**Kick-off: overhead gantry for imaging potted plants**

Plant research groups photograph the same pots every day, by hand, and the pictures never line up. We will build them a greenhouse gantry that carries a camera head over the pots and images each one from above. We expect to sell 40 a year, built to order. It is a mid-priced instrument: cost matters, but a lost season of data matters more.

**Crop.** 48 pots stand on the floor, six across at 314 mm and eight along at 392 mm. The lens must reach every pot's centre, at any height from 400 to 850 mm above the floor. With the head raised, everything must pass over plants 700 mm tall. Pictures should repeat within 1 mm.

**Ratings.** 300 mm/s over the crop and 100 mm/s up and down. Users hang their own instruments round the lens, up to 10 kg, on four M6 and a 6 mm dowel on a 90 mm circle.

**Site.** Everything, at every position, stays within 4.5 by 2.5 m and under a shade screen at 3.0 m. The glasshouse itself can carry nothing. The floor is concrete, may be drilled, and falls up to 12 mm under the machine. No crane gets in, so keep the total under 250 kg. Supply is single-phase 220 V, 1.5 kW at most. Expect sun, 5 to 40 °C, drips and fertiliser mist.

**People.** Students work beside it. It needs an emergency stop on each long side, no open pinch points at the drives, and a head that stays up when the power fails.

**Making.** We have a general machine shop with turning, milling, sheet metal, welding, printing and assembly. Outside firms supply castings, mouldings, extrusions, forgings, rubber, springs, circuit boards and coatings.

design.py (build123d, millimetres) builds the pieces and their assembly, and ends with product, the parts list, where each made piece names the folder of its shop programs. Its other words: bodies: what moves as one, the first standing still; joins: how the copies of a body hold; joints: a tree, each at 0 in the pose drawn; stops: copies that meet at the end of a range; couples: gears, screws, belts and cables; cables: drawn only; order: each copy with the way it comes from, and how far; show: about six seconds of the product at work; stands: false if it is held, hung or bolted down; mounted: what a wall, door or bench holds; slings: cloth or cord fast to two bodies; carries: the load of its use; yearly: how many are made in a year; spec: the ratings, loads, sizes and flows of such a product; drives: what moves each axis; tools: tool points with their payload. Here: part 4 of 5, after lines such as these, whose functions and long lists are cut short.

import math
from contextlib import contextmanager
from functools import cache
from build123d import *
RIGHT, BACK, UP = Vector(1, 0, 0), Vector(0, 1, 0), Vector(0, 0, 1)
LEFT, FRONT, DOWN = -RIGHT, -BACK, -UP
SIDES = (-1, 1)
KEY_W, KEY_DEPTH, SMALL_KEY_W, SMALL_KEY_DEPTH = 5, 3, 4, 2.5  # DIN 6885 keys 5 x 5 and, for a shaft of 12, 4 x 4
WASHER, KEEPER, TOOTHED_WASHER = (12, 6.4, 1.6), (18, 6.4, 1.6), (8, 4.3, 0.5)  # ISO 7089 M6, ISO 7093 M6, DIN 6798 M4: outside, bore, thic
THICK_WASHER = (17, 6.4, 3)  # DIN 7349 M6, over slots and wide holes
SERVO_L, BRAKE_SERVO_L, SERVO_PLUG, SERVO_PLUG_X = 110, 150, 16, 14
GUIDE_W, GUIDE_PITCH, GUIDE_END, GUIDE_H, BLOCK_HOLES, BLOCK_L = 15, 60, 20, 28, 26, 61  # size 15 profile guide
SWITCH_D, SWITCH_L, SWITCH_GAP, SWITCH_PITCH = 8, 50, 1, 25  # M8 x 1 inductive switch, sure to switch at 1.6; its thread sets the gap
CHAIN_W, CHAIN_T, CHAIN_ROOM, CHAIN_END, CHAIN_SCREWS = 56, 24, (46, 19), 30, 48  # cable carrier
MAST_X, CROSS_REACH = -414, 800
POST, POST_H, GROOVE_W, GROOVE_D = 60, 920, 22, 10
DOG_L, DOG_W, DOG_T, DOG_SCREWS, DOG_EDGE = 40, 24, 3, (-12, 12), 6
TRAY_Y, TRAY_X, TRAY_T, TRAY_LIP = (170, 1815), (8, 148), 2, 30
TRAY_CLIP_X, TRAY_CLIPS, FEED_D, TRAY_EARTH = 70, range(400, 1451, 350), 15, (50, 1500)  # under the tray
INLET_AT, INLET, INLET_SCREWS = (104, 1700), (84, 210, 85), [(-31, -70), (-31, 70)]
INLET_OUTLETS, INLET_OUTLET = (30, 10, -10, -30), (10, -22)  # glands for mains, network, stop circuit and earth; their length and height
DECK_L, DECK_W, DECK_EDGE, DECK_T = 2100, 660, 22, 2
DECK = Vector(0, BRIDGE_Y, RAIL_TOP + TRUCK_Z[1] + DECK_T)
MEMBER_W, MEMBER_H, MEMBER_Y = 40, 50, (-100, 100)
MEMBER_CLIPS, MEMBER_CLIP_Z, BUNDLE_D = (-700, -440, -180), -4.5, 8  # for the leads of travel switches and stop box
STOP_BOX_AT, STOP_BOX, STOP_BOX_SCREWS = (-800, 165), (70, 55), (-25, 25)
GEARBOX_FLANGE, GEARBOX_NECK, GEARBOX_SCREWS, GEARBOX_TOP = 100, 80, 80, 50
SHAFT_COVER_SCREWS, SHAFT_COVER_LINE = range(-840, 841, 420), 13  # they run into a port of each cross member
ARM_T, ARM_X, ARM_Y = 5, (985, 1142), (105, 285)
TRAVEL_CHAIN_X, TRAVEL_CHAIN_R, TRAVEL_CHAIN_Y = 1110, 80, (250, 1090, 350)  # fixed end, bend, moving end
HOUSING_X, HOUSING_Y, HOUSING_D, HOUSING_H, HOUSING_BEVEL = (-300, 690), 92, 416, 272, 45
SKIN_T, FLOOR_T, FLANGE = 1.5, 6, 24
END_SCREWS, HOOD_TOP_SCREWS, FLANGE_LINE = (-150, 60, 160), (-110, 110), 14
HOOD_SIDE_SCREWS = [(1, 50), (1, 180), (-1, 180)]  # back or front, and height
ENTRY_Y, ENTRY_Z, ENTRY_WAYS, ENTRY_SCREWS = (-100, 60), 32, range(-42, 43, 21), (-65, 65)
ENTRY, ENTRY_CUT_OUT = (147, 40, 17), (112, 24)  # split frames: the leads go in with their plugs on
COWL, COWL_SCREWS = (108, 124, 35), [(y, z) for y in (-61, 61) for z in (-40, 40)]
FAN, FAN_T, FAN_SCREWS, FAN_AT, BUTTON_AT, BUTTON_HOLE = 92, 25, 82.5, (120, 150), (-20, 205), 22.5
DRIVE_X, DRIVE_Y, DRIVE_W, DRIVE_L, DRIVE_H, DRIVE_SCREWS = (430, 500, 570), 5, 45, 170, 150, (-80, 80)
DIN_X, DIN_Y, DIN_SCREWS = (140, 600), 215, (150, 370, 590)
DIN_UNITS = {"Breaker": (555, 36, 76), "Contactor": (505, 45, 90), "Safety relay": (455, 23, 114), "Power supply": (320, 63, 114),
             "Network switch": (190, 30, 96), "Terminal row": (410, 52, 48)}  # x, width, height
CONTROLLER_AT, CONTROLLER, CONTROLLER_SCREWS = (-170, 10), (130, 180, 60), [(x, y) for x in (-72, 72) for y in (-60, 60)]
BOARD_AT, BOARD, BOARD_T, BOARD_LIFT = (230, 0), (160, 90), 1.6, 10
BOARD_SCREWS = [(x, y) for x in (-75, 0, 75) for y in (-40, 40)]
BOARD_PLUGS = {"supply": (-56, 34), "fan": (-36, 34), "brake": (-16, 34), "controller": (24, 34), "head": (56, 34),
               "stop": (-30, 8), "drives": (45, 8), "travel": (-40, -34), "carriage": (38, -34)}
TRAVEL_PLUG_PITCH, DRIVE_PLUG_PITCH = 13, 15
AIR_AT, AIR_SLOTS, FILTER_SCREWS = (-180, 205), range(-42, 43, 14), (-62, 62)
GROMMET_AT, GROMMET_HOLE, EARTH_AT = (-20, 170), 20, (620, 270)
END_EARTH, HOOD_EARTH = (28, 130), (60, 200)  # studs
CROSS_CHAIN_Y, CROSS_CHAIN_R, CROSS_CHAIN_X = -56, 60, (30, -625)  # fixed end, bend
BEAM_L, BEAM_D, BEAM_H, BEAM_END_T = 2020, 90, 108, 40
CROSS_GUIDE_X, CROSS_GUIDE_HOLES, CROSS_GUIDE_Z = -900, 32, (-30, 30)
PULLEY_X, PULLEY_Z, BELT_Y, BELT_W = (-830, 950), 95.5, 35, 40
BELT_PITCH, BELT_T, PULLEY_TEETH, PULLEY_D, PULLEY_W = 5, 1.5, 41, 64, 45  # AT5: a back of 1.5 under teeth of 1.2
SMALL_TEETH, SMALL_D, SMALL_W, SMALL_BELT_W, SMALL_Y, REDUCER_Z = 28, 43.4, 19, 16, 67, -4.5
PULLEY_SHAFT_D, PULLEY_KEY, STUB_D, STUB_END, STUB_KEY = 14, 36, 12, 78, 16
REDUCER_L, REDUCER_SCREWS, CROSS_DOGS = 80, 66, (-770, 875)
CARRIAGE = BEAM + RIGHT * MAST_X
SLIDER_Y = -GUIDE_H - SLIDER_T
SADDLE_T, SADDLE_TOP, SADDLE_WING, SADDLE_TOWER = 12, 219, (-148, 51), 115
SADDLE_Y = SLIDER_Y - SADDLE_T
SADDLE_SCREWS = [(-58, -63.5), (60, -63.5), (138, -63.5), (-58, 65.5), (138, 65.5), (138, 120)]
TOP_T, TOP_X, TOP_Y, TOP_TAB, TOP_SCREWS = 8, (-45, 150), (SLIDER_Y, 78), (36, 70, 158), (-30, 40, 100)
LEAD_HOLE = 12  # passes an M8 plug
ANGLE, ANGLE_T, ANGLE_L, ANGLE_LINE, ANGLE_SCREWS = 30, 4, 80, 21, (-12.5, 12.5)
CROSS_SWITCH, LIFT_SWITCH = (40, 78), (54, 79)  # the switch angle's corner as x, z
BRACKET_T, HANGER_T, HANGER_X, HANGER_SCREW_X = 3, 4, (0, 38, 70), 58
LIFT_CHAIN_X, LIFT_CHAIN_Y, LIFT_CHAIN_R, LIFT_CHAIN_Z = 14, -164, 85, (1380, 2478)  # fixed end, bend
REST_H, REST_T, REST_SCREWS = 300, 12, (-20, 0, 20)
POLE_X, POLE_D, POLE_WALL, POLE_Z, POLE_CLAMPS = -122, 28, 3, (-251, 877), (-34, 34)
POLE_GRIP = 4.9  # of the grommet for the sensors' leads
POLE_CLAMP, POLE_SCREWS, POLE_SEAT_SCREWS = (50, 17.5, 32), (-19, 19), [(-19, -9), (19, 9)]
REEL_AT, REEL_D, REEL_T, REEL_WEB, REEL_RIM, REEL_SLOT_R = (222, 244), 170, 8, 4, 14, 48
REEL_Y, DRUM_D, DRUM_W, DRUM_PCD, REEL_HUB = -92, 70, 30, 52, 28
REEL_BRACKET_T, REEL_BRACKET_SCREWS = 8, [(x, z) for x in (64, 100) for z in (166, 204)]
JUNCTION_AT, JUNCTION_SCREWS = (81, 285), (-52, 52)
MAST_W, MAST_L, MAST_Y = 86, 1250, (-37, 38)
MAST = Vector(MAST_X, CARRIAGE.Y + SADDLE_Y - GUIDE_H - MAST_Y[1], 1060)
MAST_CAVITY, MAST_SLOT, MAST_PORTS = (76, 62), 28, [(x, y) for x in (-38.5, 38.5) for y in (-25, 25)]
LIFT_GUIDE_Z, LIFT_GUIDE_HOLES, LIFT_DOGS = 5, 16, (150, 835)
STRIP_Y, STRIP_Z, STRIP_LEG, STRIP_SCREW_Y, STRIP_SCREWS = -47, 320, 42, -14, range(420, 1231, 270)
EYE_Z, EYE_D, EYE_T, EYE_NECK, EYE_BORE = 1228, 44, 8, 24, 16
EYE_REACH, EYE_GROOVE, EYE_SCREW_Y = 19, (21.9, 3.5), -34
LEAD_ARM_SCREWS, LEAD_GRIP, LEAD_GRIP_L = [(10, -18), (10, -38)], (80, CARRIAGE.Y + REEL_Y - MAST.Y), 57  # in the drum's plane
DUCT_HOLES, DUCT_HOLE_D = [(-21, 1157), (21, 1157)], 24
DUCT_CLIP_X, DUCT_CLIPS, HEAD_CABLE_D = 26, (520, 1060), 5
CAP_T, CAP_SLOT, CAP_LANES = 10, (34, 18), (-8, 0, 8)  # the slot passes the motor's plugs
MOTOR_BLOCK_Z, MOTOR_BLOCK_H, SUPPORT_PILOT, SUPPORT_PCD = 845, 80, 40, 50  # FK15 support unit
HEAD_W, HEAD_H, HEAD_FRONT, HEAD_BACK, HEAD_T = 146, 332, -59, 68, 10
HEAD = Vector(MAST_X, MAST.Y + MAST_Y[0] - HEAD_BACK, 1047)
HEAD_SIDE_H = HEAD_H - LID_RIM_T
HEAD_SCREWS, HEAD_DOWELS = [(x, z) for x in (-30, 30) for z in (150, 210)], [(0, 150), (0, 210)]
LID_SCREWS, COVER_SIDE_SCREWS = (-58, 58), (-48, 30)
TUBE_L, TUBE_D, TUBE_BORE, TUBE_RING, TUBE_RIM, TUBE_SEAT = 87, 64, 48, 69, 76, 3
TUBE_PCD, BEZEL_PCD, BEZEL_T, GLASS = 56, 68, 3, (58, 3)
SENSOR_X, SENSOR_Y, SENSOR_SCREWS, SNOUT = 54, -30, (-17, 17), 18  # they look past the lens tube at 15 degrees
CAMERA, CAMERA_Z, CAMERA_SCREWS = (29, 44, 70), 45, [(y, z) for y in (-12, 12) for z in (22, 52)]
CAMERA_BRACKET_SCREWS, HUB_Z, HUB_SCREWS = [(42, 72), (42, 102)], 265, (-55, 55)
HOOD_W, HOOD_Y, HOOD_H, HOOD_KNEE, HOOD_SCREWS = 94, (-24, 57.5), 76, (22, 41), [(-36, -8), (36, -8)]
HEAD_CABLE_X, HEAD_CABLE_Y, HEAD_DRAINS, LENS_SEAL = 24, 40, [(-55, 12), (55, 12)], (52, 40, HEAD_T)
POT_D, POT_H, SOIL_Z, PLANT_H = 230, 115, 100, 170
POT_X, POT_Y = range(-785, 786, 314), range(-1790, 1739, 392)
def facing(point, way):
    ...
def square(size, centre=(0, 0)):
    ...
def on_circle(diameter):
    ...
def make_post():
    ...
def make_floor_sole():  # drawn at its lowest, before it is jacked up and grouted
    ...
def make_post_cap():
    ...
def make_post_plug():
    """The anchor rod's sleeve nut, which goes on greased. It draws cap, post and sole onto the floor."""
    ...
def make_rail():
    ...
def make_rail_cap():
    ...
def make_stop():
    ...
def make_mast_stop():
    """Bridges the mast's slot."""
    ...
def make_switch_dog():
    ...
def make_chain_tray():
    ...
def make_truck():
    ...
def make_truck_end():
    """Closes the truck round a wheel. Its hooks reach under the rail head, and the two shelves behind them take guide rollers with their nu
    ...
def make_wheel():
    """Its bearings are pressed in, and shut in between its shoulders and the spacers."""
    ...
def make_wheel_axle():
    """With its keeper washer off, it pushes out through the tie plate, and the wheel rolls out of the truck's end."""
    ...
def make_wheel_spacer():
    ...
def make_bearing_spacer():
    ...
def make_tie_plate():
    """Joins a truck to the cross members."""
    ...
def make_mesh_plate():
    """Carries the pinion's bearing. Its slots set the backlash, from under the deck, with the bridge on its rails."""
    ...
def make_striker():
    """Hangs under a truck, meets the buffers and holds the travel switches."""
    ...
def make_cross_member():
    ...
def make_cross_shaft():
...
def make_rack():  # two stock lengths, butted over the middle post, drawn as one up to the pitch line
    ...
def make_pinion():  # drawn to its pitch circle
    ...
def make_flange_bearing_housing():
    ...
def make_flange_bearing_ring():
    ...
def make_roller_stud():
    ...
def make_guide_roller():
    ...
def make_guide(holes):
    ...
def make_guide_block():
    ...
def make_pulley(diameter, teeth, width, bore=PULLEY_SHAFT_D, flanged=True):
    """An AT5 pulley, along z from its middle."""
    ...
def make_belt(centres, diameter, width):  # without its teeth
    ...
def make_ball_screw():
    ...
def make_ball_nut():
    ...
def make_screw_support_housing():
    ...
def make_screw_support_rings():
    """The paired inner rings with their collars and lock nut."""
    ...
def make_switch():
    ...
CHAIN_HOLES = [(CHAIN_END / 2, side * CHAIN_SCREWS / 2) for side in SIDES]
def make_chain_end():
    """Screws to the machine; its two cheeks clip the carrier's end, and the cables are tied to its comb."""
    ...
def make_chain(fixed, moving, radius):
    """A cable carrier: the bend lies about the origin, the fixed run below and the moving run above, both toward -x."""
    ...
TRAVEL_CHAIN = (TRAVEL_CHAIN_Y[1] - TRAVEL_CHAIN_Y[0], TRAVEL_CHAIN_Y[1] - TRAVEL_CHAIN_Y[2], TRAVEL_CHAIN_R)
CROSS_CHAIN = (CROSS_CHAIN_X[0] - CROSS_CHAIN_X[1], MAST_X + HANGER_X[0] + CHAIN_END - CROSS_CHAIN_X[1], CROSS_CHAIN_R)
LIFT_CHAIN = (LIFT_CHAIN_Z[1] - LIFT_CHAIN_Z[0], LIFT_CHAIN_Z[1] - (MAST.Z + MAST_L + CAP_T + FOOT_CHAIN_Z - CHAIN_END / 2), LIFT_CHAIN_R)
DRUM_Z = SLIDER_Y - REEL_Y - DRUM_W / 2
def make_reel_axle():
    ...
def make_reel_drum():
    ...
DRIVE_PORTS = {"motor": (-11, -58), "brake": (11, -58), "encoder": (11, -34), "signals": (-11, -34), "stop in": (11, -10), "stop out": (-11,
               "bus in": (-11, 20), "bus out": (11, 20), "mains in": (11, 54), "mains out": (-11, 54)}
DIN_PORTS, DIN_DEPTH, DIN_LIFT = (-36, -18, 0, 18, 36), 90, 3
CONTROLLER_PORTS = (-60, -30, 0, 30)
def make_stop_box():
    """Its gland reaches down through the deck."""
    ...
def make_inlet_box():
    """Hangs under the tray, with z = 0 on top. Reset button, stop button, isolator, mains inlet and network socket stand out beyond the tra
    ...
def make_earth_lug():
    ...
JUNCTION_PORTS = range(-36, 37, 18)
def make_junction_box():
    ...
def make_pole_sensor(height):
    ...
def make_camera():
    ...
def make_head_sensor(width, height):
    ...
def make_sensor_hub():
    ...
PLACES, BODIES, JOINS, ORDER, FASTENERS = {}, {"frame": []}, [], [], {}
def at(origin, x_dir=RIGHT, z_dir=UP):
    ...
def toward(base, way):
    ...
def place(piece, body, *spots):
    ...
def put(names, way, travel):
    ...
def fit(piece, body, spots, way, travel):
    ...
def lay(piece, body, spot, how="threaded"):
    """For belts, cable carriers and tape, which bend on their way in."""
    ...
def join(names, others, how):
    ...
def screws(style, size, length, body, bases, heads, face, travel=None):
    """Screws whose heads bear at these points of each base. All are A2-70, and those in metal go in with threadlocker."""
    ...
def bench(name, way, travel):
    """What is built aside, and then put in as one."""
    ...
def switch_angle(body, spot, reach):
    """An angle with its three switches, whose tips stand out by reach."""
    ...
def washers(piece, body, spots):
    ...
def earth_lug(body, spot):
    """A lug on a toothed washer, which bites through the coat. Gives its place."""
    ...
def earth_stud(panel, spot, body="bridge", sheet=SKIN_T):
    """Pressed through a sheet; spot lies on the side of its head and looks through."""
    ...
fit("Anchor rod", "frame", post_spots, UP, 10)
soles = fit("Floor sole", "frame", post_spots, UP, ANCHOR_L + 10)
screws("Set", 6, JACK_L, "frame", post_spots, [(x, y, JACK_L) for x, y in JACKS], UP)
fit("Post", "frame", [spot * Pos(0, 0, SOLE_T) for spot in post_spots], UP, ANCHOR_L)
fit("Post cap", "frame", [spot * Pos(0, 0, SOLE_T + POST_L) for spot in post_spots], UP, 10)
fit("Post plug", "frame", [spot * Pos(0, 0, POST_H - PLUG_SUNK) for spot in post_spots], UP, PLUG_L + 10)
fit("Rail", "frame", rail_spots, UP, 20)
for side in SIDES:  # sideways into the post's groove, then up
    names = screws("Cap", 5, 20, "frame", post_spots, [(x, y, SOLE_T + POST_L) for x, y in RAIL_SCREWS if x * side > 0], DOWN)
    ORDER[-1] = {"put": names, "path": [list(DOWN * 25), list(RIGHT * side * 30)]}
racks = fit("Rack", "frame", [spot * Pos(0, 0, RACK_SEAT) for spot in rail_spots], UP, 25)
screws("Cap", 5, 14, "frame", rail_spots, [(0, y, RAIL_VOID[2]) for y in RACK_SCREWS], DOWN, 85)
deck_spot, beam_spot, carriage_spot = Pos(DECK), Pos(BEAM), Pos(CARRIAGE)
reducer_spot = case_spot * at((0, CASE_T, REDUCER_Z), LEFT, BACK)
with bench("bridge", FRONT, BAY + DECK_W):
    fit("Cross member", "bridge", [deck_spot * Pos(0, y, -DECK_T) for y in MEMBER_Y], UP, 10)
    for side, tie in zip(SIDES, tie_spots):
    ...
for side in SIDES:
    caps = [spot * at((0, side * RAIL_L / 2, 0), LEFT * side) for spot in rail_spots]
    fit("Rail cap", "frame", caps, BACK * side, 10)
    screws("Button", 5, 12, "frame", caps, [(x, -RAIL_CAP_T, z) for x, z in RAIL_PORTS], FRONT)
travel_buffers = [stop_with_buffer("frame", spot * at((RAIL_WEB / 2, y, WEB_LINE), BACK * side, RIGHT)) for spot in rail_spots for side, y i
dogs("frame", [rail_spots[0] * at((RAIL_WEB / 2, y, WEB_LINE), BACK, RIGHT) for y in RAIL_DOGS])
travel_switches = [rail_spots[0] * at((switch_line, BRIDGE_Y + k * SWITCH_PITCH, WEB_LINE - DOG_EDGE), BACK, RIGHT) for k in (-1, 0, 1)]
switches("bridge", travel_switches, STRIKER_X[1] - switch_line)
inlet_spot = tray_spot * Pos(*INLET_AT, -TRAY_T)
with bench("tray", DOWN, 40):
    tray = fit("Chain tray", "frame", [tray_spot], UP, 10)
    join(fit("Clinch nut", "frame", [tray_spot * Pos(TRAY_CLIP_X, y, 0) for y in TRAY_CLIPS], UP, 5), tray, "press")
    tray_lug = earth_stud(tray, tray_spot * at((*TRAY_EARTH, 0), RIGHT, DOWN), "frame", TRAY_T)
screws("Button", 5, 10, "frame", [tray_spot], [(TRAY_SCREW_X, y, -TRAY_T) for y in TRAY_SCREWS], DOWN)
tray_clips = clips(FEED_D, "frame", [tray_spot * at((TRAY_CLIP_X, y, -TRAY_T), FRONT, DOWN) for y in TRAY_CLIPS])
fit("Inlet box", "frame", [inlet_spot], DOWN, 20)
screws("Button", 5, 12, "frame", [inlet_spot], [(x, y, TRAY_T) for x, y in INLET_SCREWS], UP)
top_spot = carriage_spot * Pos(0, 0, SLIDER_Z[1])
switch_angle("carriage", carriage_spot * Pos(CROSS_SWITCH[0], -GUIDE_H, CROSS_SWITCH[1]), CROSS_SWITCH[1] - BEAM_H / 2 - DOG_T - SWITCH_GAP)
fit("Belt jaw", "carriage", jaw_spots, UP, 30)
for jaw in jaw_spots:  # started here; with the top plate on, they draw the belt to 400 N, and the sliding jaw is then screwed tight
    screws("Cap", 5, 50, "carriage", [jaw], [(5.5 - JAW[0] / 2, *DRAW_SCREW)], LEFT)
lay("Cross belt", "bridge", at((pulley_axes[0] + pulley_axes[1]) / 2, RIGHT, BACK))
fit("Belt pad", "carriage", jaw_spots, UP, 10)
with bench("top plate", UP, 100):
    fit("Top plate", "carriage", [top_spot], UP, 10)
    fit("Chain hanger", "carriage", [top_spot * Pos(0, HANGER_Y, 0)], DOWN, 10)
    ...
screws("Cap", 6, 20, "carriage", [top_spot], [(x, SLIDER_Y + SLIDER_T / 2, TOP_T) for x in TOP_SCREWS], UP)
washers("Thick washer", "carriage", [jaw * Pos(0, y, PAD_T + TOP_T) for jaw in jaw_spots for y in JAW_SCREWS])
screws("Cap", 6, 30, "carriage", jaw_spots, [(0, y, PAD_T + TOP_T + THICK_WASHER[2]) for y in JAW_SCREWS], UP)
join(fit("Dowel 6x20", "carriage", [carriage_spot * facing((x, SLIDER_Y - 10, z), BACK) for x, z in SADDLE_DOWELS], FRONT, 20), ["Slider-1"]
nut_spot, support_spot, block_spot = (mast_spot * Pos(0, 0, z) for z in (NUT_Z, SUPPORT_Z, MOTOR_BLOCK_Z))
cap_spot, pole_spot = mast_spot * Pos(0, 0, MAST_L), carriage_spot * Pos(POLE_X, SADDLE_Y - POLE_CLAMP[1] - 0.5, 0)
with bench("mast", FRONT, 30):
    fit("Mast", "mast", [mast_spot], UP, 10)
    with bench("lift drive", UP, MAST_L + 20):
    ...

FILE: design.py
screws("Cap", 6, 30, "carriage", [carriage_spot], [(x, SADDLE_Y, z) for x, z in SADDLE_SCREWS], FRONT)
switch_angle("carriage", at(CARRIAGE + (LIFT_SWITCH[0], SADDLE_Y, LIFT_SWITCH[1]), UP, RIGHT), LIFT_SWITCH[0] - MAST_W / 2 - DOG_T - SWITCH_GAP)

# Reel and sensor pole
bracket_spot = carriage_spot * Pos(0, SLIDER_Y, 0)
reel_spot = bracket_spot * at((REEL_AT[0], 0, REEL_AT[1]), RIGHT, FRONT)
junction_spot = bracket_spot * at((JUNCTION_AT[0], REEL_BRACKET_T, JUNCTION_AT[1]), LEFT, BACK)
fit("Reel bracket", "carriage", [bracket_spot], BACK, 10)
screws("Cap", 6, 20, "carriage", [bracket_spot], [(x, REEL_BRACKET_T, z) for x, z in REEL_BRACKET_SCREWS], BACK)
fit("Junction box", "carriage", [junction_spot], BACK, 10)
screws("Cap", 4, 10, "carriage", [junction_spot], [(0, y, 3) for y in JUNCTION_SCREWS], UP)
with bench("reel", FRONT, 40):
    put(place("Reel axle", "carriage", reel_spot) + place("Reel drum", "reel", reel_spot * Pos(0, 0, DRUM_Z)), UP, 10)
    for side in SIDES:
        disc = reel_spot * at((0, 0, DRUM_Z + DRUM_W * (side > 0)), RIGHT, UP * side)
        fit("Reel disc", "reel", [disc], FRONT * side, 60)
        screws("Button", 4, 12, "reel", [disc], [(x, y, REEL_WEB) for x, y in on_circle(DRUM_PCD)], UP)
fit("Reel nut", "carriage", [reel_spot * facing((0, 0, -REEL_BRACKET_T), DOWN)], BACK, 20)
with bench("pole", FRONT, 30):
    fit("Sensor pole", "carriage", [pole_spot], UP, 10)
    fit("Pole grommet", "carriage", [pole_spot * facing((POLE_D / 2 - POLE_GRIP, 0, 0), RIGHT)], RIGHT, 10)
    for piece, side, z in zip(("Climate probe", "Light sensor"), SIDES, POLE_Z):
        fit(piece, "carriage", [pole_spot * at((0, 0, z), RIGHT * side, UP * side)], UP * side, 30)
        screws("Button", 4, 12, "carriage", [pole_spot], [(0, POLE_D / 2, z - side * 12)], BACK)
join(fit("Pole cap", "carriage", [pole_spot * at((0, 0, z), LEFT) for z in POLE_CLAMPS], FRONT, 30), ["Sensor pole-1"], "clamp")
screws("Cap", 5, 30, "carriage", [pole_spot], [(x, -POLE_CLAMP[1] - 0.5, z) for x in POLE_SCREWS for z in POLE_CLAMPS], FRONT)

# Head
head_spot = Pos(HEAD)
tube_spot, lid_spot = head_spot * Pos(0, 0, TUBE_SEAT - TUBE_L), head_spot * Pos(0, 0, HEAD_SIDE_H - HEAD_T)
hub_spot = head_spot * at((0, HEAD_WALL, HUB_Z), RIGHT, FRONT)
with bench("head", FRONT, 30):
    back = fit("Head back", "mast", [head_spot], UP, 10)
    join(fit("Dowel 6x14", "mast", [head_spot * facing((x, HEAD_BACK - 9, z), BACK) for x, z in HEAD_DOWELS], BACK, 20), back, "press")
    fit("Camera bracket", "mast", [head_spot], FRONT, 10)
    screws("Cap", 4, 12, "mast", [head_spot], [(x, HEAD_WALL - BRACKET_T, z) for x, z in CAMERA_BRACKET_SCREWS], FRONT)
    camera = fit("Camera", "mast", [head_spot * Pos(0, 0, CAMERA_Z)], LEFT, 20)
    screws("Cap", 3, 8, "mast", [head_spot], [(CAMERA[0] / 2 + BRACKET_T, y, CAMERA_Z + z) for y, z in CAMERA_SCREWS], RIGHT)
    join(lay("Lens seal", "mast", head_spot, "wound"), camera, "glue")  # keeps drips off the window
    fit("Sensor hub", "mast", [hub_spot], FRONT, 10)
    screws("Cap", 4, 12, "mast", [hub_spot], [(x, 0, 3) for x in HUB_SCREWS], UP)
    with bench("head floor", DOWN, 140):
        fit("Head floor", "mast", [head_spot], UP, 10)
        fit("Lens tube", "mast", [tube_spot], DOWN, 10)
        screws("Cap", 3, 14, "mast", [head_spot], [(x, y, HEAD_T) for x, y in on_circle(TUBE_PCD)], UP)
        for side, piece in zip(SIDES, ("Thermal core", "Range finder")):
            fit(piece, "mast", [head_spot * Pos(side * SENSOR_X, SENSOR_Y, HEAD_T)], UP, 20)
        screws("Button", 3, 16, "mast", [head_spot], [(side * SENSOR_X, SENSOR_Y + y, 0) for side in SIDES for y in SENSOR_SCREWS], DOWN)
        fit("Window seal", "mast", [tube_spot * Pos(0, 0, GLASS[1] + (O_RING_CORD - O_RING_SQUEEZE) / 2)], DOWN, 10)
        fit("Window", "mast", [tube_spot], DOWN, 10)
        fit("Bezel", "mast", [tube_spot], DOWN, 10)
        screws("Countersunk", 3, 8, "mast", [tube_spot], [(x, y, -BEZEL_T) for x, y in on_circle(BEZEL_PCD)], DOWN)
    with bench("head top", UP, 20):
        roof = head_spot * Pos(0, 0, HEAD_H)
        fit("Head top", "mast", [lid_spot], UP, 10)
        fit("Gland", "mast", [roof * Pos(side * HEAD_CABLE_X, HEAD_CABLE_Y, 0) for side in SIDES], UP, 15)
        with bench("cable hood", UP, 40):
            hood = fit("Cable hood", "mast", [roof], UP, 10)
            join(fit("Insert", "mast", [roof * facing((x, y, 0), DOWN) for x, y in HOOD_SCREWS], DOWN, 10), hood, "press")  # melted in
        screws("Cap", 4, 20, "mast", [lid_spot], [(x, y, 0) for x, y in HOOD_SCREWS], DOWN)
    screws("Cap", 5, 20, "mast", [head_spot], [(x, HEAD_BACK, z) for x in LID_SCREWS for z in LID_LINES], BACK)
screws("Cap", 6, 16, "mast", [head_spot], [(x, HEAD_WALL, z) for x, z in HEAD_SCREWS], FRONT)
fit("Head cover", "mast", [head_spot], FRONT, 140)
for side in SIDES:
    screws("Button", 4, 8, "mast", [head_spot], [(side * HEAD_W / 2, y, z) for y in COVER_SIDE_SCREWS for z in LID_LINES], RIGHT * side)

# Cable carriers
travel_chain_spot = at((TRAVEL_CHAIN_X, TRAVEL_CHAIN_Y[1], POST_H + CHAIN_T / 2 + TRAVEL_CHAIN_R), BACK)
cross_chain_spot = at((CROSS_CHAIN_X[1], CROSS_CHAIN_Y, DECK.Z + CHAIN_T / 2 + CROSS_CHAIN_R), LEFT)
lift_chain_spot = at((MAST_X + LIFT_CHAIN_X, LIFT_CHAIN_Y - LIFT_CHAIN_R, LIFT_CHAIN_Z[1]), UP, FRONT)
for piece, spot, size, ends in (("Travel chain", travel_chain_spot, TRAVEL_CHAIN, (("frame", -TRAY_T), ("bridge", -ARM_T))),
                                ("Cross chain", cross_chain_spot, CROSS_CHAIN, (("bridge", -DECK_T), ("carriage", HANGER_T))),
                                ("Lift chain", lift_chain_spot, LIFT_CHAIN, (("carriage", -REST_T), ("mast", -BRACKET_T)))):
    for side, run, (body, sheet) in zip(SIDES, size, ends):
        end, face = spot * Pos(-run, 0, side * size[2]), UP if sheet > 0 else DOWN
        join(fit("Chain end", body, [end], toward(end, -face), 10), [f"{piece}-1"], "clamp")  # a bought clip, which grips the end link
        screws("Button", 4, 25 if abs(sheet) == REST_T else 16, body, [end], [(x, y, sheet + face.Z * CHAIN_T / 2) for x, y in CHAIN_HOLES], face)
    lay(piece, ends[0][0], spot)

# Electrics
floor_spot = deck_spot * Pos(0, 0, FLOOR_T)
drive_spots = [floor_spot * Pos(x, DRIVE_Y, 0) for x in DRIVE_X]
unit_spots = {name: floor_spot * Pos(x, DIN_Y, 0) for name, (x, _, _) in DIN_UNITS.items()}
controller_spot, board_spot, earth_spot = floor_spot * Pos(*CONTROLLER_AT, 0), floor_spot * Pos(*BOARD_AT, BOARD_LIFT), floor_spot * Pos(*EARTH_AT, 0)
end_spots = [floor_spot * at((x, HOUSING_Y, 0), RIGHT * side) for side, x in zip(SIDES, HOUSING_X)]
fit("Servo drive", "bridge", drive_spots, UP, 10)
screws("Cap", 4, 8, "bridge", drive_spots, [(0, y, 3) for y in DRIVE_SCREWS], UP)
fit("Controller", "bridge", [controller_spot], UP, 10)
screws("Cap", 4, 8, "bridge", [controller_spot], [(x, y, 3) for x, y in CONTROLLER_SCREWS], UP)
top_hat = fit("Top-hat rail", "bridge", [floor_spot * Pos(0, DIN_Y, 0)], UP, 10)
screws("Button", 4, 6, "bridge", [floor_spot], [(x, DIN_Y, 1) for x in DIN_SCREWS], UP)
for name in sorted(DIN_UNITS, key=DIN_UNITS.get):
    join(fit(name, "bridge", [unit_spots[name]], RIGHT, DIN_X[1] + 40 - DIN_UNITS[name][0]), top_hat, "clamp")
fit("Board spacer", "bridge", [board_spot * Pos(x, y, -BOARD_LIFT) for x, y in BOARD_SCREWS], UP, 10)
fit("Switch board", "bridge", [board_spot], UP, 10)
screws("Cap", 3, 6, "bridge", [board_spot], [(x, y, BOARD_T) for x, y in BOARD_SCREWS], UP)
fit("Air filter", "bridge", [floor_spot * Pos(*AIR_AT, 0)], UP, 10)
screws("Cap", 4, 8, "bridge", [floor_spot], [(AIR_AT[0] + x, AIR_AT[1], 3) for x in FILTER_SCREWS], UP)
fit("Grommet", "bridge", [deck_spot * Pos(*GROMMET_AT, 0)], UP, 15)
floor_lug, end_lugs = earth_lug("bridge", earth_spot), []
screws("Button", 4, 6, "bridge", [floor_lug], [(0, 0, 1)], UP)
for side, piece, end in zip(SIDES, ("Left housing end", "Right housing end"), end_spots):
    with bench(piece.lower(), RIGHT * side, 60):
        panel = fit(piece, "bridge", [end], UP, 10)
        for way, feet in ((DOWN, [(y, END_TOP - SKIN_T) for y in HOOD_TOP_SCREWS]), (UP, [(side * y, SKIN_T) for y in END_SCREWS]),
                          *((FRONT * side * wall, [(side * wall * (END_HALF - SKIN_T), z)]) for wall, z in HOOD_SIDE_SCREWS)):
            join(fit("Clinch nut", "bridge", [end * facing((-FLANGE_LINE, y, z), way) for y, z in feet], toward(end, way), 5), panel, "press")
        end_lugs.append(earth_stud(panel, end * at((0, *END_EARTH), FRONT, LEFT)))
        if side > 0:
            join(fit("Clinch nut", "bridge", [end * facing((-SKIN_T, y, z), LEFT) for y, z in END_NUTS], LEFT, 5), panel, "press")
            frames = [end * at((0, y, ENTRY_Z), BACK, RIGHT) for y in ENTRY_Y]
            fit("Entry frame", "bridge", frames, RIGHT, 10)
            screws("Button", 4, 25, "bridge", frames, [(x, 0, ENTRY[2]) for x in ENTRY_SCREWS], UP)
            fit("Stop button", "bridge", [end * facing((0, *BUTTON_AT), RIGHT)], RIGHT, 55)
            fit("Button nut", "bridge", [end * facing((-SKIN_T, *BUTTON_AT), LEFT)], LEFT, 55)
            fit("Fan", "bridge", [end * at((-SKIN_T, *FAN_AT), BACK, LEFT)], LEFT, 30)
            screws("Button", 4, 12, "bridge", [end], [(0, y, z) for y, z in square(FAN_SCREWS, FAN_AT)], RIGHT)
            cowl = end * at((0, *FAN_AT), BACK, RIGHT)
            fit("Spray cowl", "bridge", [cowl], RIGHT, 10)
            screws("Button", 4, 8, "bridge", [cowl], [(x, y, 3) for x, y in COWL_SCREWS], UP)
        join(fit("Hood gasket", "bridge", [Pos(end.position + LEFT * side * FLANGE_LINE)], LEFT * side, 30), panel, "glue")
washers("Toothed washer", "bridge", [deck_spot * facing((x, y, -DECK_T), DOWN) for x, y in end_screws()])
screws("Button", 4, 12, "bridge", [deck_spot], [(x, y, -DECK_T - TOOTHED_WASHER[2]) for x, y in end_screws()], DOWN)
shaft_cover_spot = deck_spot * Pos(0, 0, -DECK_T - MEMBER_H)
fit("Shaft cover", "bridge", [shaft_cover_spot], DOWN, 40)
screws("Button", 4, 8, "bridge", [shaft_cover_spot], [(x, member + SHAFT_COVER_LINE, -SKIN_T) for x in SHAFT_COVER_SCREWS for member in MEMBER_Y], DOWN)
hood_spot, hood_lines = deck_spot * Pos(0, HOUSING_Y, 0), (HOUSING_X[0] + FLANGE_LINE, HOUSING_X[1] - FLANGE_LINE)
with bench("hood", UP, HOUSING_H + 10):
    hood_lug = earth_stud(fit("Housing hood", "bridge", [hood_spot], UP, 10), hood_spot * at((HOOD_EARTH[0], HOUSING_D / 2, HOOD_EARTH[1]), RIGHT, FRONT))
screws("Button", 4, 8, "bridge", [hood_spot], [(x, y, HOUSING_H) for x in hood_lines for y in HOOD_TOP_SCREWS], UP)
for side, z in HOOD_SIDE_SCREWS:
    screws("Button", 4, 8, "bridge", [hood_spot], [(x, side * HOUSING_D / 2, FLOOR_T + z) for x in hood_lines], BACK * side)

# The crop
pot_spots = [Pos(x, y, 0) * Rot(0, 0, 47 * (i + 3 * k)) for i, x in enumerate(POT_X) for k, y in enumerate(POT_Y)]
pots = fit("Pot", "frame", pot_spots, UP, 10)
soil = fit("Soil", "frame", [spot * Pos(0, 0, SOIL_Z - 30) for spot in pot_spots], UP, 60)
join(soil, pots, "rests")
join(fit("Plant", "frame", [spot * Pos(0, 0, SOIL_Z) for spot in pot_spots], UP, 40), soil, "rests")


# ---- Electrics
# 220 V AC, 7 A: inlet box (isolator, 16 A residual-current breaker) -> clips under the tray -> travel chain, 3G1.5 -> terminal row -> 10 A breaker
#   -> contactor -> the three servo drives (2.8 A rated, 3.3 A at the torque limit). The breaker also feeds the power supply.
# Earth: a wire of its own to the chain tray, and from the terminal row to the housing's floor, both its ends and its hood. Toothed washers bond the
#   deck to the ends, and the motors' earth cores bond beam and mast.
# 24 V DC, 5 A, of which 2.5 are drawn: power supply -> controller, network switch, safety relay and switch board. The board fuses fan, head, switches and brake.
# Travel motor and encoder: drive 1, inside the housing. Cross motor and encoder: drive 2, over the deck.
# Lift motor and encoder: drive 3, through the cross and lift chains.
# Lift brake, 0.3 A: the board's fuse -> a contact of the safety relay -> the board's brake plug -> drive 3's plug -> two more cores of the motor's cable.
#   The board's transistor follows drive 3's brake output, so the brake closes whenever that drive drops its torque; its diode stays across the coil.
# Travel switches: under the deck to the board. Cross and lift switches, light sensor and climate probe: junction box -> cross chain -> board.
# All nine switches go on to the controller, and each axis's two limits also to the limit inputs of its own drive.
# Camera, thermal core and range finder: sensor hub; its supply comes from the board, its network over the reel's slip ring from the network switch.
# Stop buttons (inlet box, and at each end of the bridge): two channels into the safety relay, which drops the contactor, the drives' torque-off inputs
#   and the brake, whatever the controller does. The drives then short their motors, which stops bridge and carriage.
# Reset: the button on the inlet box, outside the bridge's way, by two more cores of the stop circuit's cable. The relay acts when it is let go.
CABLES = []


def cable(diameter, *way, finish="black rubber"):
    """A cable through corner points, each on the body named before it. A corner is bent at 3.4 diameters, or at the radius that follows it."""
    corners = []
    for item in way:
        if isinstance(item, str):
            body = item
        elif isinstance(item, (int, float)):
            corners[-1][2] = item
        else:
            corners.append([body, Vector(item), 3.4 * diameter])
    ways = [(b[1] - a[1]).normalized() for a, b in zip(corners, corners[1:])]
    through = [(corners[0][0], corners[0][1], ways[0])]
    for (body, point, radius), before, after in zip(corners[1:], ways, ways[1:]):
        turn = math.acos(min(1, before.dot(after)))
        reach = radius * math.tan(turn / 2)
        middle = point + (after - before).normalized() * (radius / math.cos(turn / 2) - radius) if turn > 0.01 else point
        for spot, heading in ((point - before * reach, before), (middle, (before + after).normalized()), (point + after * reach, after)):
            if (spot - through[-1][1]).length > 0.5:
                through.append((body, spot, heading))
    through.append((corners[-1][0], corners[-1][1], ways[-1]))
    CABLES.append({"d": diameter, "finish": finish, "through": [[body, [round(v, 2) for v in spot], [round(v, 4) for v in heading]] for body, spot, heading in through]})


def over(start, end, height):
    """From one socket up, across and down into another."""
    return start, (start.X, start.Y, height), (end.X, end.Y, height), end


def drive_port(number, name):
    return drive_spots[number - 1].position + (*DRIVE_PORTS[name], DRIVE_H + 8)


def unit_port(name, number):
    return unit_spots[name].position + (0, DIN_PORTS[number], DIN_UNITS[name][2] + 8)


def board_port(name):
    return board_spot.position + (*BOARD_PLUGS[name], BOARD_T)


def controller_port(number):
    return controller_spot.position + (48, CONTROLLER_PORTS[number], CONTROLLER[2] + 8)


def entry(number):
    return end_spots[1].position + (0, [frame + y for frame in ENTRY_Y for y in ENTRY_WAYS][number], ENTRY_Z)


def from_entry(number, socket, height):
    """From a socket in the housing out through an entry frame."""
    riser = entry(number) + LEFT * 60
    return *over(socket, riser, height), entry(number) + RIGHT * 30


def through_chain(spot, size, lane, fixed, moving):
    """In at a carrier's fixed end and out at its moving end, lane off its middle."""
    fixed_run, moving_run, r = size
    points = [(spot * Pos(x, lane, z)).position for x, z in ((-fixed_run, -r), (r, -r), (r, r), (-moving_run, r))]
    return fixed, points[0], moving, points[1], r, points[2], r, points[3]


def riser_x(number):
    """Where a cable rises beside the chain's hanger."""
    return MAST_X + HANGER_X[2] + 8 + 7 * number


def to_carriage(number, socket, height):
    """From the housing over the deck, through the cross chain and round onto the carriage."""
    lane, turn = 7.5 * (2 - number), HOUSING_X[1] + 110 - 10 * number
    y, run, outlet = CROSS_CHAIN_Y - lane, DECK.Z + CHAIN_T / 2, entry(4 - number)
    return ("bridge", *from_entry(4 - number, socket, height), (turn, outlet.Y, outlet.Z),
            (turn, y, run), *through_chain(cross_chain_spot, CROSS_CHAIN, lane, "bridge", "carriage"), (riser_x(number), y, run + 2 * CROSS_CHAIN_R))


def to_mast(number, lane):
    """On from the cross chain over the top plate and through the lift chain."""
    x, y, z = riser_x(number), CROSS_CHAIN_Y - 7.5 * (2 - number), top_spot.position.Z + 24 + 8 * number
    foot = lift_chain_spot * Pos(-LIFT_CHAIN[0], -lane, -LIFT_CHAIN_R)
    return ((x, y, z), (x, LIFT_CHAIN_Y, z), (foot.position.X, LIFT_CHAIN_Y, z), *through_chain(lift_chain_spot, LIFT_CHAIN, -lane, "carriage", "mast"))


def down_the_duct(side):
    """From inside the mast through its front wall, down behind the face strip in two clips, and into the head."""
    (x, z), (clip_x, duct, _), hub = DUCT_HOLES[side > 0], duct_clips[side][0] - MAST, HEAD + (side * HEAD_CABLE_X, HEAD_CABLE_Y, HUB_Z + 28)
    points = [(x, -12, z + 10), (x, duct - 1.5, z + 1), (x, duct - 1.5, z - 30), (clip_x, duct, z - 70), (clip_x, duct, STRIP_Z + 135),
              (side * HEAD_CABLE_X, duct, STRIP_Z + 90), (side * HEAD_CABLE_X, duct, STRIP_Z + 62), (side * HEAD_CABLE_X, hub.Y - MAST.Y, STRIP_Z + 33)]
    return *(MAST + point for point in points), hub


def barrel(lug, beyond=0):
    """Where the wire leaves an earth lug."""
    return (lug * Pos(0, -18 - beyond, 2.5)).position


WHITE, BLUE, ORANGE, GREEN, RED = (f"{colour} plastic" for colour in ("white", "blue", "orange", "green", "red"))

# From the inlet box, clipped under the tray out of the truck's way, round the tray's end and through the travel chain: mains, network, stop circuit
outlets = [inlet_spot.position + (x, -INLET[1] / 2 - INLET_OUTLET[0], INLET_OUTLET[1]) for x in INLET_OUTLETS]
for number, (diameter, unit, height, in_clip) in enumerate(((7.5, "Terminal row", 1330, (3.7, 0, 0)), (6, "Network switch", 1300, (-3.1, 0, -3.1)),
                                                            (6, "Safety relay", 1290, (-3.1, 0, 3.1)))):
    lane, run, turn, way_in = 12 * (number - 1), POST_H + CHAIN_T / 2, TRAY_Y[0] - 25, entry(7 + number)
    x, low = TRAVEL_CHAIN_X - lane, run - 7 * diameter
    cable(diameter, "frame", outlets[number], outlets[number] + FRONT * 20, tray_clips[-1] + BACK * 25 + in_clip, tray_clips[0] + FRONT * 25 + in_clip,
          (x, TRAVEL_CHAIN_Y[0], low), (x, turn, low), (x, turn, run), *through_chain(travel_chain_spot, TRAVEL_CHAIN, lane, "frame", "bridge"),
          (x, way_in.Y, run + 2 * TRAVEL_CHAIN_R), way_in + RIGHT * 120, *from_entry(7 + number, unit_port(unit, 4), height)[::-1])
cable(3.5, "frame", outlets[3], outlets[3] + FRONT * 15, barrel(tray_lug, 15), barrel(tray_lug), finish=GREEN)

# Inside the housing: diameter, colour, the two sockets, and the height at which it crosses
for diameter, finish, start, end, height in (
        (7.5, "black rubber", unit_port("Terminal row", 3), unit_port("Breaker", 4), 1250),
        (7.5, "black rubber", unit_port("Breaker", 0), unit_port("Contactor", 2), 1230),
        (6, "black rubber", unit_port("Breaker", 2), unit_port("Power supply", 3), 1270),
        (7.5, "black rubber", unit_port("Contactor", 0), drive_port(3, "mains in"), 1285),
        (6, "black rubber", drive_port(3, "mains out"), drive_port(2, "mains in"), 1272),
        (6, "black rubber", drive_port(2, "mains out"), drive_port(1, "mains in"), 1272),
        (4, RED, unit_port("Power supply", 0), board_port("supply"), 1235),
        (4, RED, unit_port("Power supply", 1), controller_port(3), 1250),
        (4, RED, unit_port("Power supply", 2), unit_port("Network switch", 2), 1228),
        (4, RED, unit_port("Power supply", 4), unit_port("Safety relay", 2), 1255),
        (4, RED, unit_port("Safety relay", 1), unit_port("Contactor", 4), 1240),
        (4, RED, unit_port("Safety relay", 0), drive_port(3, "stop in"), 1296),
        (4, RED, drive_port(3, "stop out"), drive_port(2, "stop in"), 1260),
        (4, RED, drive_port(2, "stop out"), drive_port(1, "stop in"), 1260),
        (5, BLUE, controller_port(2), unit_port("Network switch", 0), 1215),
        (5, BLUE, controller_port(0), drive_port(1, "bus in"), 1318),
        (5, BLUE, drive_port(1, "bus out"), drive_port(2, "bus in"), 1266),
        (5, BLUE, drive_port(2, "bus out"), drive_port(3, "bus in"), 1266),
        (4, RED, board_port("stop"), unit_port("Safety relay", 0) + LEFT * 5, 1325),
        (4, RED, board_port("brake"), drive_port(3, "brake"), 1340),
        *((4, "grey plastic", board_port("drives") + LEFT * DRIVE_PLUG_PITCH * (k - 2), drive_port(k, "signals"), height) for k, height in enumerate((1274, 1288, 1322), 1)),
        (6, "grey plastic", board_port("controller"), controller_port(1), 1305),
        (6, "grey plastic", drive_port(1, "encoder"), DECK + (-SERVO_PLUG_X, 0, GEARBOX_TOP + SERVO_L + 18), 1296)):
    cable(diameter, "bridge", *over(start, end, height), finish=finish)
start, up, down, end = over(drive_port(1, "motor"), DECK + (SERVO_PLUG_X, 0, GEARBOX_TOP + SERVO_L + 18), 1285)
cable(6, "bridge", start, up, (Vector(up) + down) / 2 + FRONT * 20, down, end, finish=ORANGE)
button, fan = end_spots[1].position + (-45, *BUTTON_AT), end_spots[1].position + (-SKIN_T - FAN_T, FAN_AT[0] - FAN / 2 + 1, FAN_AT[1])
for socket, end, height in ((unit_port("Safety relay", 3) + RIGHT * 4, button, 1320), (board_port("fan"), fan, 1260)):
    cable(4, "bridge", *over(socket, end + LEFT * 20, height), end)
cable(3.5, "bridge", *over(unit_port("Terminal row", 2), barrel(floor_lug, 20), 1260), barrel(floor_lug), finish=GREEN)
for side, lug in zip(SIDES, end_lugs):
    terminal, below = unit_port("Terminal row", 0) + RIGHT * side * 8, barrel(lug, 30)
    cable(3.5, "bridge", terminal, (terminal.X, terminal.Y, below.Z), (terminal.X, terminal.Y - 47, below.Z), below, barrel(lug), finish=GREEN)

terminal, below = unit_port("Terminal row", 1), barrel(hood_lug, 155)  # this wire is long enough to lift the hood off
cable(3.5, "bridge", terminal, terminal + UP * 35, terminal + (-40, 0, 35), terminal + (-40, 90, 35), (terminal.X - 40, terminal.Y + 90, below.Z), below, barrel(hood_lug), finish=GREEN)

# Cross motor
for number, name, side, height in ((5, "motor", -1, 1335), (6, "encoder", 1, 1310)):
    plug, way_out = reducer_spot.position + (side * SERVO_PLUG_X, REDUCER_L + SERVO_L + 18, 0), entry(number)
    cable(6, "bridge", *from_entry(number, drive_port(2, name), height), way_out + RIGHT * 130, (plug.X, way_out.Y, plug.Z), plug)

# Lift motor, encoder and head supply
for number, name, side, height in ((0, "motor", -1, 1310), (1, "encoder", 1, 1295)):
    lane, plug = CAP_LANES[number], block_spot.position + (side * SERVO_PLUG_X, 0, MOTOR_BLOCK_H + BRAKE_SERVO_L + 18)
    cable(6, *to_carriage(number, drive_port(3, name), height), *to_mast(number, lane),
          MAST + (LIFT_CHAIN_X + lane, CHAIN_DROP_Y, MAST_L - 40), (plug.X, plug.Y, MAST.Z + MAST_L - 110), plug)
cable(HEAD_CABLE_D, *to_carriage(2, board_port("head"), 1325), *to_mast(2, CAP_LANES[2]), MAST + (LIFT_CHAIN_X + CAP_LANES[2], CHAIN_DROP_Y, MAST_L - 15),
      MAST + (DUCT_HOLES[1][0], -12, MAST_L - 45), *down_the_duct(1))

# Carriage: junction box and reel
trunk, slip_ring = (junction_spot * Pos(0, -30, 32)).position, (reel_spot * Pos(0, 0, -20)).position
for number, socket, height, end, finish in ((3, board_port("carriage"), 1329, trunk, "black rubber"), (4, unit_port("Network switch", 1), 1275, slip_ring, WHITE)):
    way = to_carriage(number, socket, height)
    x, y, _ = way[-1]
    cable(5, *way, (x, y, end.Z - 50), (end.X, end.Y + 45, end.Z), end, finish=finish)
# The reel's spring draws the camera's cable straight up to the gland on the arm, whose spiral takes the bend; from there to the eye it lies slack. Its sag is left out
drum, grip = (reel_spot * Pos(DRUM_D / 2 + 2.5, 0, DRUM_Z + DRUM_W / 2)).position, arm_spot.position + (*LEAD_GRIP, 0)
cable(HEAD_CABLE_D, "reel", drum, "carriage", drum + UP * 25, 100, "mast", grip + DOWN * (LEAD_GRIP_L + 20), 100, grip + UP * 32,
      MAST + (85, STRIP_Y - 32, EYE_Z), 35, MAST + (0, STRIP_Y - 32, EYE_Z), MAST + (0, -12, EYE_Z), MAST + (DUCT_HOLES[0][0], -12, EYE_Z - 28),
      *down_the_duct(-1), finish=WHITE)


def under_the_deck(k):
    """One of four leads: through the clips on the cross member and up into the housing."""
    lane, (_, y, z) = 3.3 * (k - 1.5), member_clips[0] + Vector(0, 2.2, 0).rotate(Axis.X, 150 + 90 * (0, 3, 1, 2)[k])
    hole = DECK + (GROMMET_AT[0], GROMMET_AT[1] + lane, 0)
    return [Vector(x, v, z) for x, v in ((MEMBER_CLIPS[0] - 30, y), (hole.X - 110 - lane, y), (hole.X - 50 - lane, hole.Y), (hole.X, hole.Y))]


# Stop box, switches and pole sensors
tail, run, socket = stop_box_spot.position + UP * (STOP_BOX[1] - 45), under_the_deck(3), unit_port("Safety relay", 3) + LEFT * 4
cable(3, "bridge", tail, (tail.X, tail.Y, run[0].Z), *run[:-1], *over(run[-1], socket, 1312))
for k, tip in enumerate(travel_switches):
    tail, run, socket = (tip * Pos(0, 0, SWITCH_L)).position, under_the_deck(k), board_port("travel") + RIGHT * TRAVEL_PLUG_PITCH * (k - 1)
    x, (_, y, z), height = tail.X + 35 + 5 * k, run[0], 1121 + 4 * k
    cable(3, "bridge", tail, (x, tail.Y, tail.Z), (x, tail.Y, 985), (x, y, 985), (x, y, z), *run,
          (run[-1].X, run[-1].Y, height), (110, 215, height), (socket.X, socket.Y, height), socket)
for k in range(3):
    tail = CARRIAGE + (CROSS_SWITCH[0] + (k - 1) * SWITCH_PITCH, ANGLE_LINE - GUIDE_H, BEAM_H / 2 + DOG_T + SWITCH_GAP + SWITCH_L)
    port = (junction_spot * Pos(21, JUNCTION_PORTS[2 - k], 14)).position
    cable(3, "carriage", tail, tail + UP * 60, (port.X - 22 + 4 * k, port.Y, tail.Z + 105), (port.X - 22 + 4 * k, port.Y, port.Z), port)
for k in range(5):
    port, x = (junction_spot * Pos(-21, JUNCTION_PORTS[k], 14)).position, MAST_X + SADDLE_TOWER + 7 + 3.5 * k
    if k < 3:
        tail = CARRIAGE + (MAST_W / 2 + DOG_T + SWITCH_GAP + SWITCH_L, SADDLE_Y - ANGLE_LINE, LIFT_SWITCH[1] + (1 - k) * SWITCH_PITCH)
        start = tail, (x, tail.Y, tail.Z)
    else:
        side, lane = SIDES[k - 3], 2.2 * SIDES[k - 3]
        tail, y, z = pole_spot.position + UP * (POLE_Z[k - 3] - side * 20), CARRIAGE.Y + SADDLE_Y - 8 + lane, CARRIAGE.Z + 133 - 2 * lane
        start = tail, pole_spot.position + UP * lane, pole_spot.position + (44 - 2 * lane, 0, lane), (MAST_X - 58 - 2 * lane, y, z), (x, y, z)
    cable(3, "carriage", *start, (x, start[-1][1], CARRIAGE.Z + 160), (x, port.Y, CARRIAGE.Z + 185), (x, port.Y, port.Z), port)

# In the head
for x, socket in ((-40, (-SENSOR_X, SENSOR_Y - 10, HEAD_T + 50)), (0, (0, 0, CAMERA_Z + CAMERA[2] + 8)), (40, (SENSOR_X, SENSOR_Y - 10, HEAD_T + 53))):
    cable(4, "mast", HEAD + (x, HEAD_CABLE_Y, HUB_Z - 28), HEAD + (x, HEAD_CABLE_Y, HUB_Z - 55), HEAD + (*socket[:2], HUB_Z - 110), HEAD + socket)


if __name__ == "__main__":
    assembly = Compound(children=[
        *[spot * make_anchor_rod() for spot in PLACES["Anchor rod"]],  # Anchor rod
        *[spot * make_floor_sole() for spot in PLACES["Floor sole"]],  # Floor sole
        *[spot * make_post() for spot in PLACES["Post"]],  # Post
        *[spot * make_post_cap() for spot in PLACES["Post cap"]],  # Post cap
        *[spot * make_post_plug() for spot in PLACES["Post plug"]],  # Post plug
        *[spot * make_rail() for spot in PLACES["Rail"]],  # Rail
        *[spot * make_rack() for spot in PLACES["Rack"]],  # Rack
        *[spot * make_chain_tray() for spot in PLACES["Chain tray"]],  # Chain tray
        *[spot * make_earth_stud() for spot in PLACES["Earth stud"]],  # Earth stud
        *[spot * make_ring(*TOOTHED_WASHER) for spot in PLACES["Toothed washer"]],  # Toothed washer
        *[spot * make_earth_lug() for spot in PLACES["Earth lug"]],  # Earth lug
        *[spot * make_nut(4, 7, 3.2) for spot in PLACES["Earth nut"]],  # Earth nut
        *[spot * make_clip(FEED_D) for spot in PLACES["Clip 15"]],  # Clip 15
        *[spot * make_inlet_box() for spot in PLACES["Inlet box"]],  # Inlet box
        *[spot * make_cross_member() for spot in PLACES["Cross member"]],  # Cross member
        *[spot * make_tie_plate() for spot in PLACES["Tie plate"]],  # Tie plate
        *[spot * make_dowel(14) for spot in PLACES["Dowel 6x14"]],  # Dowel 6x14
        *[spot * make_mesh_plate() for spot in PLACES["Mesh plate"]],  # Mesh plate
        *[spot * make_ring(*WASHER) for spot in PLACES["Washer"]],  # Washer
        *[spot * make_clip(BUNDLE_D) for spot in PLACES["Clip 8"]],  # Clip 8
        *[spot * make_deck() for spot in PLACES["Deck"]],  # Deck
        *[spot * make_stop_box() for spot in PLACES["Stop box"]],  # Stop box
        *[spot * make_housing_floor() for spot in PLACES["Housing floor"]],  # Housing floor
        *[spot * make_gearbox_case() for spot in PLACES["Gearbox case"]],  # Gearbox case
        *[spot * make_gearbox_input() for spot in PLACES["Gearbox input"]],  # Gearbox input
        *[spot * make_gearbox_output() for spot in PLACES["Gearbox output"]],  # Gearbox output
        *[spot * make_servo_stator(SERVO_L) for spot in PLACES["Servo stator"]],  # Servo stator
        *[spot * make_servo_rotor() for spot in PLACES["Servo rotor"]],  # Servo rotor
        *[spot * make_shaft_coupling() for spot in PLACES["Shaft coupling"]],  # Shaft coupling
        *[spot * make_cross_shaft() for spot in PLACES["Cross shaft"]],  # Cross shaft
        *[spot * make_key(20) for spot in PLACES["Key 20"]],  # Key 20
        *[spot * make_flange_bearing_housing() for spot in PLACES["Flange bearing housing"]],  # Flange bearing housing
        *[spot * make_flange_bearing_ring() for spot in PLACES["Flange bearing ring"]],  # Flange bearing ring
        *[spot * make_pinion() for spot in PLACES["Pinion"]],  # Pinion
        *[spot * make_truck() for spot in PLACES["Truck"]],  # Truck
        *[spot * make_wheel() for spot in PLACES["Wheel"]],  # Wheel
        *[spot * make_bearing_spacer() for spot in PLACES["Bearing spacer"]],  # Bearing spacer
        *[spot * make_bearing_ring(6001, inner=True) for spot in PLACES["Bearing 6001 inner ring"]],  # Bearing 6001 inner ring
        *[spot * make_bearing_ring(6001, inner=False) for spot in PLACES["Bearing 6001 outer ring"]],  # Bearing 6001 outer ring
        *[spot * make_wheel_spacer() for spot in PLACES["Wheel spacer"]],  # Wheel spacer
        *[spot * make_wheel_axle() for spot in PLACES["Wheel axle"]],  # Wheel axle
        *[spot * make_truck_end() for spot in PLACES["Truck end"]],  # Truck end
        *[spot * make_guide_roller() for spot in PLACES["Guide roller"]],  # Guide roller
        *[spot * make_roller_stud() for spot in PLACES["Roller stud"]],  # Roller stud
        *[spot * make_nut(5, 8, 4.7) for spot in PLACES["Roller nut"]],  # Roller nut
        *[spot * make_striker() for spot in PLACES["Striker"]],  # Striker
        *[spot * make_ring(*KEEPER) for spot in PLACES["Keeper washer"]],  # Keeper washer
        *[spot * make_chain_arm() for spot in PLACES["Chain arm"]],  # Chain arm
        *[spot * make_beam_foot() for spot in PLACES["Beam foot"]],  # Beam foot
        *[spot * make_beam() for spot in PLACES["Beam"]],  # Beam
        *[spot * make_guide(CROSS_GUIDE_HOLES) for spot in PLACES["Cross guide"]],  # Cross guide
        *[spot * make_guide_block() for spot in PLACES["Guide block"]],  # Guide block
        *[spot * make_slider() for spot in PLACES["Slider"]],  # Slider
        *[spot * make_anvil() for spot in PLACES["Anvil"]],  # Anvil
        *[spot * make_glide_bush() for spot in PLACES["Glide bush"]],  # Glide bush
        *[spot * make_stop() for spot in PLACES["Stop"]],  # Stop
        *[spot * make_buffer() for spot in PLACES["Buffer"]],  # Buffer
        *[spot * make_left_beam_end() for spot in PLACES["Left beam end"]],  # Left beam end
        *[spot * make_right_beam_end() for spot in PLACES["Right beam end"]],  # Right beam end
        *[spot * make_beam_cover() for spot in PLACES["Beam cover"]],  # Beam cover
        *[spot * make_reducer_case() for spot in PLACES["Reducer case"]],  # Reducer case
        *[spot * make_reducer_input() for spot in PLACES["Reducer input"]],  # Reducer input
        *[spot * make_reducer_output() for spot in PLACES["Reducer output"]],  # Reducer output
        *[spot * make_pulley(SMALL_D, SMALL_TEETH, SMALL_W, flanged=False) for spot in PLACES["Reducer pulley"]],  # Reducer pulley
        *[spot * make_belt_case() for spot in PLACES["Belt case"]],  # Belt case
        *[spot * make_ring(*THICK_WASHER) for spot in PLACES["Thick washer"]],  # Thick washer
        *[spot * make_cheek_shim() for spot in PLACES["Cheek shim"]],  # Cheek shim
        *[spot * make_pulley_shaft() for spot in PLACES["Pulley shaft"]],  # Pulley shaft
        *[spot * make_drive_shaft() for spot in PLACES["Drive shaft"]],  # Drive shaft
        *[spot * make_key(36) for spot in PLACES["Key 36"]],  # Key 36
        *[spot * make_pulley(PULLEY_D, PULLEY_TEETH, PULLEY_W) for spot in PLACES["Belt pulley"]],  # Belt pulley
        *[spot * make_pulley_cheek() for spot in PLACES["Pulley cheek"]],  # Pulley cheek
        *[spot * make_drive_cheek() for spot in PLACES["Drive cheek"]],  # Drive cheek
        *[spot * make_key(STUB_KEY, SMALL_KEY_W) for spot in PLACES["Drive key"]],  # Drive key
        *[spot * make_pulley(SMALL_D, SMALL_TEETH, SMALL_W, STUB_D) for spot in PLACES["Transfer pulley"]],  # Transfer pulley
        *[spot * make_nip_guard() for spot in PLACES["Nip guard"]],  # Nip guard
        *[spot * make_belt(PULLEY_Z - REDUCER_Z, SMALL_D, SMALL_BELT_W) for spot in PLACES["Transfer belt"]],  # Transfer belt
        *[spot * make_switch_dog() for spot in PLACES["Switch dog"]],  # Switch dog
        *[spot * make_rail_cap() for spot in PLACES["Rail cap"]],  # Rail cap
        *[spot * make_switch() for spot in PLACES["Switch"]],  # Switch
        *[spot * make_nut(8, 13, 4) for spot in PLACES["Switch nut"]],  # Switch nut
        *[spot * make_switch_angle() for spot in PLACES["Switch angle"]],  # Switch angle
        *[spot * make_belt_jaw() for spot in PLACES["Belt jaw"]],  # Belt jaw
        *[spot * make_belt(PULLEY_X[1] - PULLEY_X[0], PULLEY_D, BELT_W) for spot in PLACES["Cross belt"]],  # Cross belt
        *[spot * make_belt_pad() for spot in PLACES["Belt pad"]],  # Belt pad
        *[spot * make_top_plate() for spot in PLACES["Top plate"]],  # Top plate
        *[spot * make_chain_hanger() for spot in PLACES["Chain hanger"]],  # Chain hanger
        *[spot * make_chain_rest() for spot in PLACES["Chain rest"]],  # Chain rest
        *[spot * make_grommet(LEAD_HOLE, TOP_T) for spot in PLACES["Plate grommet"]],  # Plate grommet
        *[spot * make_dowel(20) for spot in PLACES["Dowel 6x20"]],  # Dowel 6x20
        *[spot * make_mast() for spot in PLACES["Mast"]],  # Mast
        *[spot * make_ball_screw() for spot in PLACES["Ball screw"]],  # Ball screw
        *[spot * make_ball_nut() for spot in PLACES["Ball nut"]],  # Ball nut
        *[spot * make_screw_support_housing() for spot in PLACES["Screw support housing"]],  # Screw support housing
        *[spot * make_screw_support_rings() for spot in PLACES["Screw support rings"]],  # Screw support rings
        *[spot * make_key(14, SMALL_KEY_W) for spot in PLACES["Screw key"]],  # Screw key
        *[spot * make_motor_block() for spot in PLACES["Motor block"]],  # Motor block
        *[spot * make_lift_coupling() for spot in PLACES["Lift coupling"]],  # Lift coupling
        *[spot * make_servo_stator(BRAKE_SERVO_L) for spot in PLACES["Brake servo stator"]],  # Brake servo stator
        *[spot * make_servo_rotor() for spot in PLACES["Brake servo rotor"]],  # Brake servo rotor
        *[spot * make_nut_block() for spot in PLACES["Nut block"]],  # Nut block
        *[spot * make_bearing_ring(6002, inner=True) for spot in PLACES["Bearing 6002 inner ring"]],  # Bearing 6002 inner ring
        *[spot * make_bearing_ring(6002, inner=False) for spot in PLACES["Bearing 6002 outer ring"]],  # Bearing 6002 outer ring
        *[spot * make_guide(LIFT_GUIDE_HOLES) for spot in PLACES["Lift guide"]],  # Lift guide
        *[spot * make_mast_foot() for spot in PLACES["Mast foot"]],  # Mast foot
        *[spot * make_nut_shim() for spot in PLACES["Nut shim"]],  # Nut shim
        *[spot * make_saddle() for spot in PLACES["Saddle"]],  # Saddle
        *[spot * make_pole_seat() for spot in PLACES["Pole seat"]],  # Pole seat
        *[spot * make_mast_stop() for spot in PLACES["Mast stop"]],  # Mast stop
        *[spot * make_grommet(DUCT_HOLE_D, -MAST_Y[0] - MAST_CAVITY[1] / 2) for spot in PLACES["Duct grommet"]],  # Duct grommet
        *[spot * make_clip(HEAD_CABLE_D) for spot in PLACES["Clip 5"]],  # Clip 5
        *[spot * make_face_strip() for spot in PLACES["Face strip"]],  # Face strip
        *[spot * make_cable_eye() for spot in PLACES["Cable eye"]],  # Cable eye
        *[spot * make_grommet(EYE_BORE, EYE_REACH + EYE_T) for spot in PLACES["Eye grommet"]],  # Eye grommet
        *[spot * make_cable_arm() for spot in PLACES["Cable arm"]],  # Cable arm
        *[spot * make_spiral_gland() for spot in PLACES["Spiral gland"]],  # Spiral gland
        *[spot * make_nut(12, 18, 6) for spot in PLACES["Gland nut"]],  # Gland nut
        *[spot * make_mast_cap() for spot in PLACES["Mast cap"]],  # Mast cap
        *[spot * make_oval_grommet() for spot in PLACES["Cap grommet"]],  # Cap grommet
        *[spot * make_chain_foot() for spot in PLACES["Chain foot"]],  # Chain foot
        *[spot * make_reel_bracket() for spot in PLACES["Reel bracket"]],  # Reel bracket
        *[spot * make_junction_box() for spot in PLACES["Junction box"]],  # Junction box
        *[spot * make_reel_axle() for spot in PLACES["Reel axle"]],  # Reel axle
        *[spot * make_reel_drum() for spot in PLACES["Reel drum"]],  # Reel drum
        *[spot * make_reel_disc() for spot in PLACES["Reel disc"]],  # Reel disc
        *[spot * make_nut(20, 30, 10) for spot in PLACES["Reel nut"]],  # Reel nut
        *[spot * make_sensor_pole() for spot in PLACES["Sensor pole"]],  # Sensor pole
        *[spot * make_grommet(LEAD_HOLE, POLE_GRIP) for spot in PLACES["Pole grommet"]],  # Pole grommet
        *[spot * make_pole_sensor(40) for spot in PLACES["Climate probe"]],  # Climate probe
        *[spot * make_pole_sensor(22) for spot in PLACES["Light sensor"]],  # Light sensor
        *[spot * make_pole_cap() for spot in PLACES["Pole cap"]],  # Pole cap
        *[spot * make_head_back() for spot in PLACES["Head back"]],  # Head back
        *[spot * make_camera_bracket() for spot in PLACES["Camera bracket"]],  # Camera bracket
        *[spot * make_camera() for spot in PLACES["Camera"]],  # Camera
        *[spot * make_ring(*LENS_SEAL) for spot in PLACES["Lens seal"]],  # Lens seal
        *[spot * make_sensor_hub() for spot in PLACES["Sensor hub"]],  # Sensor hub
        *[spot * make_head_floor() for spot in PLACES["Head floor"]],  # Head floor
        *[spot * make_lens_tube() for spot in PLACES["Lens tube"]],  # Lens tube
        *[spot * make_head_sensor(30, 42) for spot in PLACES["Thermal core"]],  # Thermal core
        *[spot * make_head_sensor(24, 45) for spot in PLACES["Range finder"]],  # Range finder
        *[spot * make_o_ring() for spot in PLACES["Window seal"]],  # Window seal
        *[spot * make_window() for spot in PLACES["Window"]],  # Window
        *[spot * make_bezel() for spot in PLACES["Bezel"]],  # Bezel
        *[spot * make_cable_hood() for spot in PLACES["Cable hood"]],  # Cable hood
        *[spot * make_insert() for spot in PLACES["Insert"]],  # Insert
        *[spot * make_head_top() for spot in PLACES["Head top"]],  # Head top
        *[spot * make_gland() for spot in PLACES["Gland"]],  # Gland
        *[spot * make_head_cover() for spot in PLACES["Head cover"]],  # Head cover
        *[spot * make_chain_end() for spot in PLACES["Chain end"]],  # Chain end
        *[spot * make_chain(*TRAVEL_CHAIN) for spot in PLACES["Travel chain"]],  # Travel chain
